Subject: Bearing units for our wash-down conveyors

Hello,

We build conveyors for food and pharmaceutical plants and need a two-bolt pillow block bearing unit for their shafts. The painted units we buy now rust and shed paint near the product. We expect to take 30,000 a year. Price matters, but this is a middle-range product: we will pay more than for a painted iron unit, though not for a luxury.

It must replace a size 205 pillow block to ISO 3228: a 25 mm g6 shaft, its axis 36.5 ±0.3 mm above a flat frame, and two M10 bolts 105 mm apart. Our holes can be 1 mm out in spacing, and our frames put the shaft up to 1.5 degrees out of line. Fitters tighten the bolts to 20 N m. The space is 160 mm along the frame, 80 mm high and 45 mm along the shaft. Conveyor sections are lifted off by hand for cleaning, so a unit should weigh no more than 350 g.

The shaft normally runs at 200 rpm, in both directions, with short runs at 1,000 rpm. Each unit carries 2 kN square to the shaft and 0.5 kN along it. A jam can raise this to 5 kN in any direction square to the shaft, or 1 kN along it. We want 10,000 hours at the normal load and speed without regreasing. Any lubricant must be food grade.

Units are hosed daily with water at 60 °C and mildly alkaline foam, never steam. The surroundings range from -20 to +70 °C. The underside must have no pockets that hold dirt, and a broken fragment must be easy to see among food.

Some lines add a 25 x 62 x 6 shaft seal behind the bearing, and we may later want a removable guard in front. A worn bearing should be replaceable on its own with hand tools.

Regards,
Conveyor purchasing

## Design

**What the shaft asks for**

The frame fixes the axis at 36.5 mm, the bolts at 105 mm and the shaft at 25 mm. The rest follows from the 2 kN running load, the 5 kN jam, 1.5 degrees of misalignment and the daily hose.

A plain polymer bush would be the simplest thing to wash. On a 25 x 27 mm bearing area, 2 kN gives 3.0 MPa, and 200 rpm gives 0.26 m/s. The product, 0.78 MPa·m/s, is too much for most dry polymers running continuously. I need rolling contact and a seal.

Nine balls of 7.938 mm on a 39 mm circle rate at about 14.0 kN dynamic in ordinary bearing steel. Stainless 440C, which I want against rust, keeps about 0.85 of that, or 11.9 kN. Life is (11.9/2)³ = 210 million turns, or 17,500 hours at 200 rpm. The 0.5 kN of thrust is a quarter of the radial load, just below the share at which it would count. The static rating in 440C is about 6.3 kN, above the 5 kN jam. A second row of balls would add length and cost for capacity that the brief doesn't need, so one row it is.

**Letting the shaft lie crooked**

A rigid seat would force the misalignment into the balls. I make the outer ring a 52 mm sphere, 15 mm wide, in a matching seat centred on the ball row. These are the sizes of a standard 205 insert.

The insert has to get into that seat. A split housing would do it, but the joint is a crevice and needs screws. Instead, two slots at 3 and 9 o'clock open the rear half of the seat. They measure 55.6 mm across and 27 mm high. The insert enters edgewise and is swung through 90 degrees with a bar, and a worn one comes out the same way. The slots take about 125 degrees of the rear seat's circumference and leave 65% of it to hold thrust.

I bore the seat to 51.98 mm, 0.02 mm under the sphere, so friction holds the angle during fitting. Plastic grows faster than steel, and I estimate that this grip is gone 10 to 20 K above room temperature. A 1.5 mm pin in the outer ring therefore stands 1.6 mm proud inside one slot. The ring can creep up to 55 degrees before the pin stops it.

**A solid housing without a thick wall**

The housing fills about 90 cm³. In stainless steel that is 710 g, and in aluminium 243 g. With 155 g of bearing, both exceed 350 g, even without bushes. PBT with 30% glass weighs about 140 g, cannot rust and needs no paint. I colour it blue, which is rare in food.

An open, ribbed underside would mould easily but would hold dirt. A solid one has feet 13 to 14 mm thick, which would sink, form voids and cool slowly in one shot. So I mould it in two shots of the same resin. The first is a core: a 4.5 mm strap through both feet, two legs, and a hoop round the seat. The second buries it and leaves a flat, closed sole. Windows between legs and hoop let the second shot lock on. At 30,000 a year two moulds are reasonable.

The core parts on the ball plane with 0.5 degree of draft. The outer shot is moulded sole down with 1 degree of draft and two side cores for the recesses. The seat, rear recess and cap groove are then machined.

The arch has a radius of 34.5 mm, which leaves 8.5 mm of plastic over the sphere. Its weakest upright section is beside the slots, about 170 mm² on each side. At 5 kN upward the direct tension is 5,000/(2 x 170) = 15 MPa. Bending of the arch adds to this. I estimate a peak of about 50 MPa at 6.3 kN, against a strength near 130 MPa at room temperature and roughly 85 MPa at 70 °C, to be proved by test.

**Bolts that stay tight**

Plastic creeps under a bolt head. Each foot therefore has a stainless 304 bush running from sole to pad, 14.5 mm long. Its 11 x 14 mm opening lets an M10 bolt move 2 mm each way along the base. At 20 N m the clamp force is 20/(0.2 x 0.010) = 10 kN with dry threads, and 20/(0.15 x 0.010) = 13.3 kN with greased ones. The weakest section is at the cross hole that keys the bush in the plastic. With a 1.5 mm wall it would be 60 mm², and greased threads would bring it to about 220 MPa, past the yield of annealed 304 at about 207 MPa. I make the wall 2 mm, which leaves 84 mm². It then sees 158 MPa with greased threads and 119 MPa with dry ones. At 25 N m and dry it sees 149 MPa. The limits I will print are 20 N m for greased threads and 25 N m for dry ones.

The bushes are sawn from flat-oval tube and ground to the length on which the mould shuts.

**Gripping the shaft and reaching the screws**

An eccentric collar tightens in one direction of rotation and can loosen in the other, and these conveyors reverse. I use two M6 x 0.75 cup point screws, 120 degrees apart, in an extended inner ring. They press the shaft against the far side of the bore. At 4 N m each pushes with 4/(0.2 x 0.006) = 3.3 kN. The reaction is also 3.3 kN, so friction alone holds about 0.15 x 9.9 = 1.5 kN along the shaft.

The key comes down from above, past the front of the arch, to whichever screw is turned to the top. The screws sit 14.5 mm ahead of the ball plane. The arch leans back to 11 mm at its top, which leaves the 3 mm key 1.5 mm at the recess rim. With the insert tilted 1.5 degrees toward it, about 0.7 mm remains.

**Keeping grease in and water out**

Both rings are forged, turned, hardened and ground. A nitrile seal snaps into a groove on each side of the outer ring, and a stamped stainless ring keeps it flat. Its lip is 0.25 mm a side under the 34 mm land of the inner ring and slants outward against splash. The cage is moulded in blue nylon, PA6, and snaps over the balls from the rear. The fill is 1.7 ml of food grade H1 grease.

Behind the insert, a 62 mm recess takes the optional shaft seal. Its floor is 1 mm behind the rings, whose edge swings 24.9 x sin 1.5° = 0.65 mm. The 59 mm front recess has a shallow snap groove for a guard.

I buy the balls, the set screws with nylon locking patches, and the grooved pin.

**Order of assembly**

The core is moulded over the bushes and the housing over both, and the seats are bored. The inner ring is laid off centre in the outer ring, and the nine balls go into the crescent. They are spread and the cage is snapped in. Grease, seals and pin follow. The insert is swung into the housing with its long end to the front. The set screws go in last and stand one turn back from the bore.

**Check against the brief**

- Frame and shaft: met in nominal size, with the axis at 36.5 mm and bolts at 105 mm. The ±0.3 mm is to be measured on moulded parts. The bore, 25 mm +0.018/0, slides over a g6 shaft with 0.007 to 0.038 mm of play. A 1 mm spacing error uses 0.5 mm of the 2 mm play at each bolt.
- Bolt torque of 20 N m: met, at 10,000/84 = 119 MPa in the bush with dry threads and 13,300/84 = 158 MPa with greased ones.
- Space: met, 141 x 71 x 38.5 mm, or 39 mm along the shaft with the insert tilted.
- Mass: met, at 140 g of housing, 155 g of bearing and 21 g of bushes, or about 0.32 kg against 0.35 kg.
- Misalignment of 1.5 degrees: met; the insert clears the housing and the optional seal at 2 degrees.
- Life: met by calculation, 17,500 hours. Grease life is to be tested.
- 1,000 rpm: to be tested. I estimate about 9 W of seal friction.
- Running load on the housing: not shown. My estimate for 6.3 kN scales to 50 x 2/6.3 = 16 MPa at 2 kN, but this load stays on and plastic creeps. How far the axis shifts in 10,000 hours at 70 °C has to be worked out from creep data, then tested.
- Jam load: the bearing meets 5 kN. The housing is to be tested in every direction, and so is the bond between the shots. If the core carried nothing, I would expect local peaks near 100 MPa in the second shot, at the core's corners. At 70 °C that could crack it, so I count the jam load as missed at that heat. Those corners need a larger radius than their 0.8 mm, but the narrow ends of the core's windows have no room for more than about 1 mm. Radius and windows have to be worked out together, and then tested at 70 °C.
- Jam load along the base: missed as a friction joint. Two bolts at 10 kN hold about 0.15 x 20 = 3 kN. That covers the 2 kN running load, but at 5 kN the unit can slide until the bolts meet the slot ends. Frames that see this need a stop against the foot. It belongs to the frame, so its form and fastening have to be settled with the buyer, and the model doesn't have it.
- Thrust of 1 kN: met by calculation at the screws, which hold 1.5 kN; the slotted seat is to be tested.
- Washing and temperature: to be tested, especially PBT in repeated hot water. Once the seat's grip is gone, 10 to 20 K above room temperature, only the shaft holds the angle.
- Dirt: met underneath, except for the gap round each bolt, which the washer and the frame cover but don't seal. That stays open: it needs a sealing washer above and a seal under the foot, neither of which is in the model yet. The entry slots at the rear are open and must be rinsed.
- Visible fragments: met for the blue housing, seals and cage. The cage is enclosed, but a failed seal could let pieces of it out, and in natural nylon they would be pale.
- Food grade lubricant: met.
- Optional shaft seal: its room is met, 62 mm across and 6.5 mm deep. With the shaft 1.5 degrees out, the seal's lip runs about 0.3 mm off centre, which is to be tested.
- Guard: the groove is there; the guard itself is still to be designed and tested.
- Bearing replacement: met in geometry, with the shaft, the set screws and any rear shaft seal taken out first. I estimate about 10 N m to swing the insert, to be tested.
- Price: not costed. Both moulds, the machining and the bearing have to be priced at 30,000 a year and set against the painted iron unit before release. The second shot and the machining are what I pay for a solid body.

The model that follows still has the sharper core corners. They hold up its release, because a larger radius alters the core's mould.

design.py (build123d, millimetres) builds the pieces and their assembly, and ends with product, the parts list, where each made piece names the folder of its shop programs. Its other words: bodies: what moves as one, the first standing still; joins: how the copies of a body hold; joints: a tree, each at 0 in the pose drawn; holds_by: the pair that keeps a setting, or hand, or load; stops: copies that meet at the end of a range; couples: gears, screws, belts and cables; order: each copy with the way it comes from, and how far; show: about six seconds of the product at work; stands: false if it is held, hung or bolted down; mounted: what a wall, door or bench holds; comes_out: pulls right out; planet: wheels on a carrier; part_of: the larger machine; carries: the load of its use; yearly: how many are made in a year; spec: the ratings, loads, sizes and flows of such a product; turn: leaves its place by turning; aside: pushed off its place meanwhile; fills: oil, gas, sand, potting or vacuum in a vessel, not drawn.

FILE: design.py
"""Two-bolt plastic pillow block with a sealed stainless insert bearing, size 205."""
from math import asin, degrees, radians, tan

from build123d import *


# Housing
AXIS_Z, BOLT_PITCH = 36.5, 105  # pillow block 205, ISO 3228
LENGTH = 141
WIDTH = 38  # across the feet
WAIST_Y, TOP_Y = {-1: 15, 1: 16.5}, {-1: 11, 1: 15}  # from the ball plane to the arch's front (-1) and rear (1), at the sole and the top; the front clears the set screws' key at full tilt
ARCH_R, CROWN_R = 34.5, 130
FLARE_FROM, FLARE_TO, FLARE_R = 19, 36, 20  # heights between which the legs widen into the feet
WAIST_L, WAIST_FLOOR_L, WAIST_R = 58, 40, 8
FOOT_END_H, FOOT_ROOT_H = 13, 14
PAD_H, PAD_L, PAD_R = 14.5, 132, 0.5
PAD_W = 25
CORNER_R, ROOT_R, EDGE_R = 2.5, 1.5, 1.5
DRAFT = 1
RECESS_D, FLOOR_D, FLOOR_BEVEL = 59, 55.5, 1.5  # front recess, for an optional end cap
HOLE_D = 50  # at the lips of the spherical seat
CAP_GROOVE, CAP_GROOVE_W, CAP_GROOVE_Y = 0.4, 0.7, 9.9  # depth, floor and place of the groove that the cap snaps into
REAR_D, REAR_L = 62, 5.5  # rear recess, bored H8 for an optional shaft seal 25 x 62 x 6, DIN 3760
REAR_FLOOR = 8.5  # from the ball plane: it keeps that seal clear of the tilted insert
LEAD_D, LEAD_L = 62.7, 1  # the seal's lead-in
ENTRY_W, ENTRY_D, ENTRY_R = 27, 55.6, 0.8  # rear slots through which the insert goes in edgewise
SEAT_GRIP = 0.02  # the seat is this much under the sphere: friction holds the alignment, and a hand can set it

# The housing is solid. So that no wall is too thick to mould, a core is shot first and buried in a second shot of the same resin
SKIN = 2  # the second shot's thickness under the core
FRONT_ROOM_D, REAR_ROOM_D = 62.5, 66  # the core stays outside these round the recesses
HOOP_D, HOOP_T, HOOP_W = 60, 2.5, 12  # the core's hoop round the seat
STRAP_L, STRAP_W, STRAP_WAIST_W, STRAP_T, STRAP_Z = 133, 30, 24, 4.5, 5  # its strap through both feet
BELLY_L, BELLY_FLOOR_L, BELLY_T = 45, 32, 3  # the strap dips under the recesses
LEG_X, LEG_H, LEG_FRONT_H = 31.5, 23, 27  # legs as thick as the strap carry the hoop
SILL_Z, CORE_R = 10.5, 0.8  # of the windows between legs and hoop, through which the second shot locks on
SPRUE_D, SPRUE_Y = 4, 8  # the second shot's sprue, behind the hoop, is cut off level with the crown

SLOT_L, BUSH_WALL = 14, 2  # the wall keeps the bush under its yield at 20 N m, even with greased threads
SLOT_W = 11
KEY_D = 2.5  # cross hole that fills with plastic and keys the bush

# Rings of the narrow insert 205, ISO 9628
BORE, BORE_CHAMFER = 25, 1  # +0.018/0, for a 25 g6 shaft
SPHERE_D, MOUTH_D, OUTER_CHAMFER = 52, 47, 0.2
INNER_D, INNER_CHAMFER = 34, 0.5
REAR_CHAMFER = 0.3  # small, so that the rear lip stays on the land
OUTER_W, INNER_W = 15, 27
FACE = OUTER_W / 2  # from the ball plane to the outer ring's faces
NOSE = INNER_W - FACE  # from the ball plane to the inner ring's front
LAND_D = 44  # bore of the outer ring
GROOVE_D, GROOVE_Z, GROOVE_W = 47.8, 5.7, 1.3  # seal grooves
BALLS, BALL_D, PITCH_D = 9, 7.938, 39  # 5/16 inch balls
RACE_R, CLEARANCE = 4.15, 0.02  # raceway radius and radial clearance
RACE_OFFSET = RACE_R - BALL_D / 2 - CLEARANCE / 4  # of each raceway's centre from the pitch circle

# Solid grooved pin in a shallow hole; it stands in an entry slot and stops the outer ring spinning
PIN_D, PIN_L, PIN_CHAMFER = 1.5, 3, 0.15
PIN_TIP, PIN_Z = 27.4, -3.4  # from the axis, and from the ball plane
PIN_ANGLE = 8  # above the slot's middle, so that it clears the slot's floor while the insert is swung in

# Nylon crown cage
CAGE_WALL, CAGE_BACK, CAGE_WEB = 3.8, 5.1, 2
POCKET_D, CLAW_H, CLAW_GAP, CLAW_FLARE = 8.1, 1.9, 3, 0.4
BARB_D, BRIDGE_W = 40, 5  # the barbs lie outside this, over notches that free them from the mould; the back stays whole between these

# Seals
PANEL_OD, PANEL_ID, PANEL_STEP, PANEL_ANGLE = 45.6, 36.4, 0.4, 60
LIP_GRIP, LIP_W, LIP_FLAT = 0.25, 0.6, 0.35  # the lip is a flap that slants outward, thick enough to fill
LIP_ROOT_D, HOLLOW, HOLLOW_W = 35.2, 0.6, 0.2  # a hollow in front of its root lets it bend
RIM_GRIP, RIM_LEAD, RIM_STEP = 0.25, 0.7, 0.2  # the step centres the stiffener in the mould
STIFFENER_OD, STIFFENER_ID, STIFFENER_T = 45.6, 38, 0.46

# Set screws, M6 x 0.75: the form of ISO 4029 with a fine thread
SCREW_D, SCREW_PITCH, SCREW_CHAMFER, SCREW_ANGLES = 6, 0.75, 0.6, (105, -15)
SCREW_L, SCREW_KEY, CUP_D, SCREW_Z = 6, 3, 3, NOSE - 5
SCREW_BACK = SCREW_PITCH  # as delivered, the point stands one turn back from the bore
SCREW_BITE = 0.15  # tightened, it sinks this far into the shaft

SWIVEL = 2  # degrees of self-alignment
STATIC_RATING = 6300  # newtons

CENTRE = (0, 0, AXIS_Z)
SHAFT = Axis(CENTRE, (0, 1, 0))
SLOPE = tan(radians(DRAFT))
BOLTS = [(side * BOLT_PITCH / 2, 0) for side in (-1, 1)]


def make_bolt_bush():
    with BuildPart() as bush:
        with BuildSketch():
            SlotOverall(SLOT_L + 2 * BUSH_WALL, SLOT_W + 2 * BUSH_WALL)
            SlotOverall(SLOT_L, SLOT_W, mode=Mode.SUBTRACT)
        extrude(amount=PAD_H)
        with Locations(Plane.XZ * Pos(0, PAD_H / 2)):
            Hole(KEY_D / 2)
    return bush.part


def arch_y(side, z):
    """Of the arch's front or rear, which lean in from the waist up to the top."""
    return side * (WAIST_Y[side] + (TOP_Y[side] - WAIST_Y[side]) * z / (AXIS_Z + ARCH_R))


def make_outside():
    """Arch and feet of the housing, before any opening."""
    shaft, above = Axis(CENTRE, (0, -1, 0)), AXIS_Z + ARCH_R + 1
    with BuildPart() as body:
        # Right half of the crowned arch, with its leg
        with BuildSketch(Plane.XY.offset(AXIS_Z), mode=Mode.PRIVATE) as crown:
            with Locations((ARCH_R - CROWN_R, 0)):
                Circle(CROWN_R)
            Rectangle(2 * ARCH_R, WIDTH + 2, align=(Align.MIN, Align.CENTER), mode=Mode.INTERSECT)
        section = crown.sketch.face().rotate(shaft, DRAFT)
        revolve(section, shaft, 90 - DRAFT)
        extrude(section, AXIS_Z + 1, dir=(SLOPE, 0, -1))
        split(bisect_by=Plane.YZ)
        # Foot, falling toward its end
        with BuildSketch(Plane.XZ):
            Polygon((0, 0), (LENGTH / 2, 0), (LENGTH / 2 - SLOPE * FOOT_END_H, FOOT_END_H),
                    (ARCH_R - EDGE_R, FOOT_ROOT_H), (0, AXIS_Z + 1), align=None)
        extrude(amount=WIDTH / 2 + 1, both=True)
        mirror(about=Plane.YZ)
        # Side view: the arch flares into the feet
        front, rear = ([(side * WIDTH / 2, 0), (side * (WIDTH / 2 - SLOPE * FLARE_FROM), FLARE_FROM),
                        (arch_y(side, FLARE_TO), FLARE_TO), (arch_y(side, above), above)] for side in (-1, 1))
        with BuildSketch(Plane.YZ) as flanks:
            Polygon(*rear, *reversed(front), align=None)
            fillet(flanks.vertices().filter_by_position(Axis.Y, FLARE_FROM, FLARE_TO), FLARE_R)
        extrude(amount=LENGTH, both=True, mode=Mode.INTERSECT)
        # Blends: roots of the legs, corners of the feet, then all round the top
        fillet([e for e in body.edges() if abs(e.center().Y) < 1 and FOOT_END_H < e.center().Z < PAD_H and abs(e.center().X) < BOLT_PITCH / 2], ROOT_R)
        fillet([e for e in body.edges() if abs(e.center().X) > PAD_L / 2 and 1 < e.center().Z < FOOT_END_H - 1], CORNER_R)
        fillet([e for e in body.edges() if abs(e.center().X) > PAD_L / 2 and e.center().Z > FOOT_END_H - 1], EDGE_R)
    return body.part


def make_opening(stock=0):
    """The front recess with a bevel round its floor, the cored hole for the seat, and the rear recess with its stock for boring."""
    bevel, lead, out = FACE + FLOOR_BEVEL, REAR_FLOOR + REAR_L, WIDTH / 2 + 1
    bore = REAR_D / 2 - stock
    with BuildPart() as opening:
        with BuildSketch(Plane.XY.offset(AXIS_Z)):
            Polygon((0, -out), (RECESS_D / 2 + SLOPE * (out - bevel), -out), (RECESS_D / 2, -bevel), (FLOOR_D / 2, -FACE),
                    (HOLE_D / 2, -FACE), (HOLE_D / 2 - SLOPE * FACE, 0), (HOLE_D / 2, REAR_FLOOR),
                    (bore - stock / 2, REAR_FLOOR), (bore, lead), (LEAD_D / 2, lead + LEAD_L),
                    (LEAD_D / 2 + SLOPE * (out - lead - LEAD_L), out), (0, out), align=None)
        revolve(axis=SHAFT)
    return opening.part


def make_entry_slots():
    """From the floor of the rear recess to the ball plane."""
    with BuildPart() as slots:
        with BuildSketch(Plane((0, REAR_FLOOR, AXIS_Z), x_dir=(1, 0, 0), z_dir=(0, -1, 0))) as mouth:
            Circle(ENTRY_D / 2)
            Rectangle(ENTRY_D, ENTRY_W, mode=Mode.INTERSECT)
            fillet([v for v in mouth.vertices() if abs(v.Y) > 1], ENTRY_R)
        extrude(amount=REAR_FLOOR, taper=DRAFT)
    return slots.part


def make_housing_shell(stock=0):
    """The shape of the second mould: without the room of core and bushes, and before the seat is bored."""
    with BuildPart() as pads:
        with BuildSketch(Plane.XY.offset(PAD_H)):
            SlotOverall(PAD_L, PAD_W)
        extrude(amount=FOOT_END_H - EDGE_R - PAD_H, taper=-DRAFT)
        fillet(pads.edges().group_by(Axis.Z)[-1], PAD_R)
    with BuildPart() as housing:
        add([make_outside(), pads.part])
        add(make_opening(stock), mode=Mode.SUBTRACT)
        # Waist between the feet, front and rear
        for side in (-1, 1):
            floor = arch_y(side, 0)
            out = floor + (side * WIDTH / 2 - floor) * (2 * ARCH_R - WAIST_FLOOR_L) / (WAIST_L - WAIST_FLOOR_L)
            with BuildSketch() as waist:
                Polygon((ARCH_R, out), (-ARCH_R, out), (-WAIST_FLOOR_L / 2, floor), (WAIST_FLOOR_L / 2, floor), align=None)
                fillet(waist.vertices().sort_by_distance((0, 0, 0))[:2], WAIST_R)
            extrude(amount=AXIS_Z, dir=(0, arch_y(side, 1) - floor, 1), mode=Mode.SUBTRACT)
        fillet([e for e in housing.edges() if 0 < e.center().Z < FOOT_ROOT_H and abs(abs(e.center().X) - WAIST_L / 2) < 1], WAIST_R)
        add(make_entry_slots(), mode=Mode.SUBTRACT)
        with Locations((0, SPRUE_Y, AXIS_Z + ARCH_R)):
            Cone(SPRUE_D / 2 + 2, SPRUE_D / 2, 1, align=(Align.CENTER, Align.CENTER, Align.MAX))
    return housing.part


def make_core_shell():
    """The shape of the first mould, without the room of the bushes."""
    top, inside = STRAP_Z + STRAP_T, LEG_X - STRAP_T
    with BuildPart() as core:
        # Strap, legs and hoop, drafted from the ball plane
        with BuildSketch(Plane.XZ) as frame:
            Polygon((0, SKIN), (BELLY_FLOOR_L / 2, SKIN), (BELLY_L / 2, STRAP_Z), (STRAP_L / 2, STRAP_Z), (STRAP_L / 2, top),
                    (LEG_X, top), (LEG_X, AXIS_Z), (inside, AXIS_Z), (inside, SILL_Z), (BELLY_L / 2, SILL_Z),
                    ((BELLY_FLOOR_L - BELLY_T) / 2, SKIN + BELLY_T), (0, SKIN + BELLY_T), align=None)
            mirror(about=Plane.YZ)
            with Locations((0, AXIS_Z)):
                Circle(HOOP_D / 2 + HOOP_T)
                Circle(HOOP_D / 2, mode=Mode.SUBTRACT)
            fillet(frame.vertices().filter_by_position(Axis.Y, 0, LEG_H), CORE_R)
        extrude(amount=STRAP_W / 2)
        draft(core.faces().filter_by(Plane.XZ, reverse=True), Plane.XZ, DRAFT / 2)
        with BuildSketch():
            Polygon((-WAIST_L / 2, -STRAP_W / 2), (WAIST_L / 2, -STRAP_W / 2),
                    (WAIST_FLOOR_L / 2, -STRAP_WAIST_W / 2), (-WAIST_FLOOR_L / 2, -STRAP_WAIST_W / 2), align=None)
        extrude(amount=AXIS_Z, mode=Mode.SUBTRACT)
        mirror(about=Plane.XZ)
        # Room for the recesses on both sides of the hoop
        for side, d, leg in ((-1, FRONT_ROOM_D, LEG_FRONT_H), (1, REAR_ROOM_D, LEG_H + SLOPE * HOOP_W)):
            r, near, far = d / 2, side * HOOP_W / 2, side * STRAP_W / 2
            with Locations(Plane((0, near, AXIS_Z), z_dir=(0, side, 0))):
                Cone(r, r + SLOPE * STRAP_W / 2, STRAP_W, align=(Align.CENTER, Align.CENTER, Align.MIN), mode=Mode.SUBTRACT)
            with BuildSketch(Plane.YZ):
                Polygon((near, leg), (far, LEG_H), (far, 2 * AXIS_Z), (near, 2 * AXIS_Z), align=None)
            extrude(amount=ARCH_R, both=True, mode=Mode.SUBTRACT)
    return core.part


def make_housing_core():
    with BuildPart() as core:
        add(make_core_shell())
        with Locations(*BOLTS):
            add(make_bolt_bush(), mode=Mode.SUBTRACT)
        with BuildSketch(), Locations(*BOLTS):
            SlotOverall(SLOT_L, SLOT_W)
        extrude(amount=PAD_H, mode=Mode.SUBTRACT)
    return core.part


def make_housing():
    with BuildPart() as housing:
        add(make_housing_shell())
        with BuildSketch(), Locations(*BOLTS):
            SlotOverall(SLOT_L + 2 * BUSH_WALL, SLOT_W + 2 * BUSH_WALL)
        extrude(amount=PAD_H, mode=Mode.SUBTRACT)
        add(make_core_shell(), mode=Mode.SUBTRACT)
        with Locations(Location(CENTRE, (90, 0, 0))):
            Sphere((SPHERE_D - SEAT_GRIP) / 2, mode=Mode.SUBTRACT)
        # The cap's groove has flanks of 45 degrees, so that it rinses clean
        with BuildSketch(Plane.XY.offset(AXIS_Z)), Locations((RECESS_D / 2, -CAP_GROOVE_Y)):
            Trapezoid(CAP_GROOVE_W + 4 * CAP_GROOVE, 2 * CAP_GROOVE, 45, rotation=-90)
        revolve(axis=SHAFT, mode=Mode.SUBTRACT)
    return housing.part


def radial_plane(angle, radius, z):
    """On the axis of a radial hole in a ring, facing outward."""
    outward = Vector(1, 0, 0).rotate(Axis.Z, angle)
    return Plane(outward * radius + (0, 0, z), x_dir=(0, 0, 1), z_dir=outward)


def make_outer_ring():
    """Around z, with the ball plane at z = 0, like all pieces of the insert; +z is the front."""
    with BuildPart() as ring:
        with BuildSketch(Plane.XZ) as section:
            Circle(SPHERE_D / 2)
            with Locations((LAND_D / 2, 0)):
                Rectangle(SPHERE_D, OUTER_W, align=(Align.MIN, Align.CENTER), mode=Mode.INTERSECT)
            chamfer(section.vertices().group_by(Axis.X)[1], OUTER_CHAMFER)
            with Locations((PITCH_D / 2 - RACE_OFFSET, 0)):
                Circle(RACE_R, mode=Mode.SUBTRACT)
            with GridLocations(0, 2 * GROOVE_Z + GROOVE_W, 1, 2):
                Rectangle(GROOVE_D, GROOVE_W, mode=Mode.SUBTRACT)
            with GridLocations(0, OUTER_W, 1, 2):
                Rectangle(MOUTH_D, 2 * (FACE - GROOVE_Z), mode=Mode.SUBTRACT)
            chamfer([v for v in section.vertices() if abs(v.Y) > FACE - 0.01 and v.X < GROOVE_D / 2], OUTER_CHAMFER)
        revolve(axis=Axis.Z)
        with Locations(radial_plane(PIN_ANGLE, PIN_TIP, PIN_Z)):
            Hole(PIN_D / 2, PIN_L)
    return ring.part


def make_inner_ring():
    with BuildPart() as ring:
        with BuildSketch(Plane.XZ) as section:
            with Locations((BORE / 2, -FACE)):
                Rectangle((INNER_D - BORE) / 2, INNER_W, align=Align.MIN)
            rear, front = section.vertices().group_by(Axis.X)[-1].sort_by(Axis.Y)
            chamfer(front, INNER_CHAMFER)
            chamfer(rear, REAR_CHAMFER)
            chamfer(section.vertices().group_by(Axis.X)[0], BORE_CHAMFER)
            with Locations((PITCH_D / 2 + RACE_OFFSET, 0)):
                Circle(RACE_R, mode=Mode.SUBTRACT)
        revolve(axis=Axis.Z)
        with Locations(*[radial_plane(angle, INNER_D / 2, SCREW_Z) for angle in SCREW_ANGLES]):
            Hole(SCREW_D / 2, INNER_D - BORE)
    return ring.part


def make_cage_bridge():
    """What lies between a pocket's two notches."""
    with BuildPart() as bridge:
        with BuildSketch(Plane.YZ), Locations((0, -CAGE_BACK)):
            Trapezoid(BRIDGE_W, 2 * CAGE_BACK, 90 + 2 * DRAFT, align=(Align.CENTER, Align.MIN))
        extrude(amount=PITCH_D)
    return bridge.part


def make_cage_pocket():
    """A ball's room: a cup that opens to the front, and a notch from the rear under each of its two barbs."""
    r, low = POCKET_D / 2, (Align.CENTER, Align.CENTER, Align.MIN)
    with BuildPart() as cup:
        with Locations((PITCH_D / 2, 0)):
            Cone(r, r + SLOPE * CAGE_BACK, CAGE_BACK, align=low)
        Cylinder(BARB_D / 2, 2 * CAGE_BACK, mode=Mode.INTERSECT)
    with BuildPart() as pocket:
        with Locations((PITCH_D / 2, 0)):
            Cone(r, r + SLOPE * CAGE_BACK, CAGE_BACK, align=low, rotation=(180, 0, 0))
        Cylinder(BARB_D / 2, 2 * CAGE_BACK, mode=Mode.SUBTRACT)
        add(make_cage_bridge(), mode=Mode.SUBTRACT)
        with Locations((PITCH_D / 2, 0)):
            Sphere(r)
        add(cup.part)
    return pocket.part


def make_cage():
    """A ring behind the balls, with a pair of claws that snaps over each."""
    with BuildPart() as cage:
        with BuildSketch(Plane.XZ), Locations((PITCH_D / 2, -CAGE_BACK)):
            Trapezoid(CAGE_WALL, CAGE_BACK + CLAW_H, 90 - DRAFT, align=(Align.CENTER, Align.MIN))
        revolve(axis=Axis.Z)
        with PolarLocations(0, BALLS):
            add(make_cage_pocket(), mode=Mode.SUBTRACT)
        with BuildPart(mode=Mode.PRIVATE) as gap:
            with BuildSketch(Plane.YZ) as notch:
                Polygon((-CLAW_GAP / 2, CAGE_WEB - CAGE_BACK), (CLAW_GAP / 2, CAGE_WEB - CAGE_BACK),
                        (CLAW_GAP / 2 + CLAW_FLARE, CLAW_H), (-CLAW_GAP / 2 - CLAW_FLARE, CLAW_H), align=None)
                fillet(notch.vertices().group_by(Axis.Y)[0], CLAW_GAP / 3)
            extrude(amount=CAGE_WALL, both=True)
        with PolarLocations(PITCH_D / 2, BALLS, start_angle=180 / BALLS):
            add(gap.part, mode=Mode.SUBTRACT)
    return cage.part


def make_seal_stiffener():
    with BuildPart() as stiffener:
        with BuildSketch(Plane.XY.offset(GROOVE_Z)):
            Circle(STIFFENER_OD / 2)
            Circle(STIFFENER_ID / 2, mode=Mode.SUBTRACT)
        extrude(amount=STIFFENER_T)
    return stiffener.part


def make_seal():
    """As moulded: the rim is squeezed in the outer ring's groove, and the lip bends and stretches over the inner ring."""
    rim, lip, panel = GROOVE_D / 2 + RIM_GRIP, INNER_D / 2 - LIP_GRIP, PANEL_ID / 2
    front, step = GROOVE_Z + GROOVE_W, GROOVE_Z + RIM_STEP
    with BuildPart() as seal:
        with BuildSketch(Plane.XZ):
            Polygon((lip + LIP_FLAT, front), (lip, front), (lip, front - LIP_W), (LIP_ROOT_D / 2, GROOVE_Z),
                    (STIFFENER_OD / 2, GROOVE_Z), (STIFFENER_OD / 2, step),
                    (rim - RIM_LEAD, step), (rim, step + RIM_LEAD), (rim, front),
                    (panel, front), (panel, front - HOLLOW), (panel - HOLLOW_W, front - HOLLOW), align=None)
            with Locations(((PANEL_OD + PANEL_ID) / 4, front)):
                Trapezoid((PANEL_OD - PANEL_ID) / 2, PANEL_STEP, PANEL_ANGLE, align=(Align.CENTER, Align.MIN))
        revolve(axis=Axis.Z)
        add(make_seal_stiffener(), mode=Mode.SUBTRACT)
    return seal.part


def make_ball():
    with BuildPart() as ball:
        Sphere(BALL_D / 2)
    return ball.part


def make_grooved_pin():
    """As closed by its hole, with its outer end at z = 0."""
    with BuildPart() as pin:
        Cylinder(PIN_D / 2, PIN_L, align=(Align.CENTER, Align.CENTER, Align.MAX))
        chamfer(pin.edges().filter_by(GeomType.CIRCLE), PIN_CHAMFER)
    return pin.part


def make_set_screw():
    """With its top at z = 0."""
    with BuildPart() as screw:
        Cylinder(SCREW_D / 2, SCREW_L, align=(Align.CENTER, Align.CENTER, Align.MAX))
        chamfer(screw.edges().sort_by(Axis.Z)[-1], SCREW_CHAMFER)
        chamfer(screw.edges().sort_by(Axis.Z)[0], (SCREW_D - CUP_D) / 2)
        with Locations((0, 0, -SCREW_L)):
            Cone(CUP_D / 2 - 0.1, 0, CUP_D / 4, align=(Align.CENTER, Align.CENTER, Align.MIN), mode=Mode.SUBTRACT)
        with BuildSketch():
            RegularPolygon(SCREW_KEY / 2, 6, major_radius=False)
        extrude(amount=-SCREW_KEY, mode=Mode.SUBTRACT)
    return screw.part


INSERT = Location(CENTRE, (90, 0, 0))
REAR = INSERT * Rot(180, 0, 0)
SCREWS = [INSERT * radial_plane(angle, BORE / 2 + SCREW_BACK + SCREW_L, SCREW_Z).location for angle in SCREW_ANGLES]
PIN = INSERT * radial_plane(PIN_ANGLE, PIN_TIP, PIN_Z).location
BALL_ANGLES = [-90 + 360 / BALLS * i for i in range(BALLS)]
POCKETS = [INSERT * Rot(0, 0, angle) * Pos(PITCH_D / 2, 0) for angle in BALL_ANGLES]

if __name__ == "__main__":
    bush, ball, seal, stiffener, set_screw = make_bolt_bush(), make_ball(), make_seal(), make_seal_stiffener(), make_set_screw()
    assembly = Compound(children=[
        Location() * make_housing(),  # Housing-1
        Location() * make_housing_core(),  # Housing core-1
        *[Location(bolt) * bush for bolt in BOLTS],  # Bolt bush
        INSERT * make_outer_ring(),  # Outer ring-1
        PIN * make_grooved_pin(),  # Anti-rotation pin-1
        INSERT * make_inner_ring(),  # Inner ring-1
        *[place * ball for place in POCKETS],  # Ball
        INSERT * Rot(0, 0, BALL_ANGLES[0]) * make_cage(),  # Cage-1
        *[place * seal for place in (INSERT, REAR)],  # Seal
        *[place * stiffener for place in (INSERT, REAR)],  # Seal stiffener
        *[place * set_screw for place in SCREWS],  # Set screw
    ])

SHAFT_AXIS = {"at": CENTRE, "axis": [0, 1, 0]}
LOCK_TURN = 360 * (SCREW_BACK + SCREW_BITE) / SCREW_PITCH
PIN_SWING = degrees(asin((ENTRY_W - PIN_D) / 2 / PIN_TIP))  # from the middle of the entry slot to either side
CREEP = [PIN_ANGLE - PIN_SWING, PIN_ANGLE + PIN_SWING]
ORBIT = (1 - BALL_D / PITCH_D) / 2  # turns of the cage for one of the shaft
ROLL = -ORBIT * (PITCH_D + BALL_D) / BALL_D  # and of each ball in its pocket
CRESCENT = (LAND_D - INNER_D) / 2 - 0.2  # how far the inner ring is pushed aside to let the balls in
OUTWARD = [list(Plane(place).z_dir) for place in SCREWS]

product = {
    "name": "Plastic pillow block bearing unit 205",
    "yearly": 30000,
    "pieces": {
        "Housing": {"folder": "housing", "material": "PBT-GF30", "finish": "#28349a plastic"},
        "Housing core": {"folder": "housing_core", "material": "PBT-GF30", "finish": "#28349a plastic"},
        "Bolt bush": {"folder": "bolt_bush", "material": "stainless steel 304", "finish": "stainless steel"},
        "Outer ring": {"folder": "outer_ring", "material": "stainless steel 440C", "finish": "stainless steel"},
        "Inner ring": {"folder": "inner_ring", "material": "stainless steel 440C", "finish": "stainless steel"},
        "Cage": {"folder": "cage", "material": "PA6", "finish": "#28349a plastic"},
        "Seal": {"folder": "seal", "material": "rubber NBR", "finish": "#2178cc rubber"},
        "Seal stiffener": {"folder": "seal_stiffener", "material": "stainless steel 304", "finish": "stainless steel"},
        "Ball": {"bought": f"BALL {BALL_D}", "material": "stainless steel 440C", "finish": "stainless steel"},
        "Anti-rotation pin": {"bought": f"grooved pin {PIN_D} x {PIN_L}, stainless", "material": "stainless steel 303", "finish": "stainless steel", "grams": 0.04},
        "Set screw": {"bought": "cup point set screw M6x0.75 x 6, A2, with nylon locking patch", "material": "stainless steel 304", "finish": "stainless steel",
                      "grams": 0.9, "threads": [{"male": True, "d": SCREW_D, "pitch": SCREW_PITCH, "from": [0, 0, 0], "to": [0, 0, -SCREW_L]}]},
    },
    "bodies": {
        "housing": ["Housing-1", "Housing core-1", "Bolt bush-1", "Bolt bush-2"],
        "outer ring": ["Outer ring-1", "Anti-rotation pin-1", "Seal-1", "Seal-2", "Seal stiffener-1", "Seal stiffener-2"],
        "inner ring": ["Inner ring-1"],
        "cage": ["Cage-1"],
        **{f"ball {i + 1}": [f"Ball-{i + 1}"] for i in range(BALLS)},
        "screw 1": ["Set screw-1"],
        "screw 2": ["Set screw-2"],
    },
    "joins": [
        *[[shot, f"Bolt bush-{i}", "overmould"] for shot in ("Housing core-1", "Housing-1") for i in (1, 2)],
        ["Housing-1", "Housing core-1", "overmould"],
        *[[f"Seal-{i}", f"Seal stiffener-{i}", "overmould"] for i in (1, 2)],
        *[[f"Seal-{i}", "Outer ring-1", "snap"] for i in (1, 2)],
        ["Anti-rotation pin-1", "Outer ring-1", "press"],
        *[["Cage-1", f"Ball-{i + 1}", "snap"] for i in range(BALLS)],  # the claws snap over the balls, which then roll freely
    ],
    "joints": [
        # Tilt and lean are those of service: they have no stop, and the insert swings on to come out
        # The seat's friction holds the angle for fitting; in hot service the seat lets go, and the shaft holds it
        {"name": "align", "type": "ball", "on": "housing", "moves": "outer ring", **SHAFT_AXIS, "holds_by": ["Outer ring-1", "Housing-1"],
         "range": {"tilt": [-SWIVEL, SWIVEL], "lean": [-SWIVEL, SWIVEL], "turn": CREEP}},
        # The inner ring runs on the balls and the cage rides on them; neither touches the outer ring
        {"name": "shaft", "type": "hinge", "on": "outer ring", "moves": "inner ring", **SHAFT_AXIS},
        {"name": "orbit", "type": "hinge", "on": "outer ring", "moves": "cage", **SHAFT_AXIS},
        *[{"name": f"roll {i + 1}", "type": "hinge", "on": "cage", "moves": f"ball {i + 1}", "at": list(place.position), "axis": [0, 1, 0]}
          for i, place in enumerate(POCKETS)],
        # The screws end their travel in the machine's shaft, which is no part of the unit
        *[{"name": f"lock {i + 1}", "type": "screw", "on": "inner ring", "moves": f"screw {i + 1}", "at": list(place.position),
           "axis": [-v for v in OUTWARD[i]], "pitch": SCREW_PITCH, "range": [-360 * SCREW_L / SCREW_PITCH, LOCK_TURN], "comes_out": True} for i, place in enumerate(SCREWS)],
    ],
    "stops": [{"joint": "align.turn", "at": at, "between": ["Anti-rotation pin-1", "Housing-1"]} for at in CREEP],
    "couples": [
        {"follows": "orbit", "drive": "shaft", "ratio": ORBIT, "between": ["Ball-1", "Outer ring-1"], "friction": True, "planet": True},
        *[{"follows": f"roll {i + 1}", "drive": "shaft", "ratio": ROLL, "between": [f"Ball-{i + 1}", "Inner ring-1"], "friction": True, "planet": True}
          for i in range(BALLS)],
    ],
    "order": [
        {"put": ["Bolt bush-1", "Bolt bush-2"]},
        # The core is moulded round the bushes, and the housing round both
        {"put": ["Housing core-1"], "from": [0, 0, 1], "travel": PAD_H},
        {"put": ["Housing-1"], "from": [0, 0, 1], "travel": 2 * AXIS_Z},
        {"group": "insert", "steps": [
            {"put": ["Outer ring-1"]},
            {"put": ["Inner ring-1"], "from": [0, -1, 0], "travel": INNER_W},
            # The balls, of the gauge that gives the clearance, all go into the crescent first and are spread after
            *[{"put": [f"Ball-{i + 1}"], "turn": {**SHAFT_AXIS, "angle": BALL_ANGLES[i] - 90}, "aside": {"Inner ring-1": [0, 0, -CRESCENT]},
               "path": [[0, 0, -2], [0, OUTER_W, 0]]} for i in (0, 1, 8, 2, 7, 3, 6, 4, 5)],
            {"put": ["Cage-1"], "from": [0, 1, 0], "travel": OUTER_W},
            # Each seal is vulcanised onto its stiffener, and pressed in after greasing
            *[step for i, way in ((1, -1), (2, 1)) for step in (
                {"group": f"seal {i}", "steps": [{"put": [f"Seal stiffener-{i}"]}, {"put": [f"Seal-{i}"], "from": [0, way, 0], "travel": OUTER_W}]},
                {"put": [f"@seal {i}"], "from": [0, way, 0], "travel": INNER_W})],
            {"put": ["Anti-rotation pin-1"], "from": list(Plane(PIN).z_dir), "travel": PIN_L},
        ]},
        {"put": ["@insert"], "turn": {"at": CENTRE, "axis": [1, 0, 0], "angle": -90}, "path": [[0, 2, 0], [0, 3, -1.1], [0, SPHERE_D, 0]]},
        *[{"put": [f"Set screw-{i + 1}"], "from": OUTWARD[i], "travel": SCREW_L} for i in range(2)],
    ],
    "show": [
        {"move": {"align.tilt": SWIVEL}, "seconds": 0.5},
        {"move": {"align.tilt": -SWIVEL}, "seconds": 0.7},
        {"move": {"align.tilt": 0}, "seconds": 0.4},
        {"move": {"lock 1": LOCK_TURN, "lock 2": LOCK_TURN}, "seconds": 1},
        {"move": {"shaft": 1080}, "seconds": 3.5, "steady": True},
    ],
    "fills": [{"in": "Outer ring-1", "of": "food grade H1 grease", "litres": 0.0017}],  # a third of the free room between both rings and both seals
    "part_of": "food conveyor",
    "stands": False,
    "mounted": ["Housing-1", "Bolt bush-1", "Bolt bush-2"],
    "carries": [{"on": ["Inner ring-1"], "newtons": STATIC_RATING}],
    "spec": {
        "size": [LENGTH, WIDTH / 2 + NOSE, AXIS_Z + ARCH_R],
        "grams": 305,
        "mates": [["Housing-1", "UCP 205"]],
        # The static rating upward and sideways, and a quarter of it along the shaft
        "loads": [{"on": "Inner ring-1", "newtons": newtons, "way": way, "at": CENTRE}
                  for newtons, way in ((STATIC_RATING, [0, 0, 1]), (STATIC_RATING, [1, 0, 0]), (STATIC_RATING / 4, [0, 1, 0]))],
    },
}
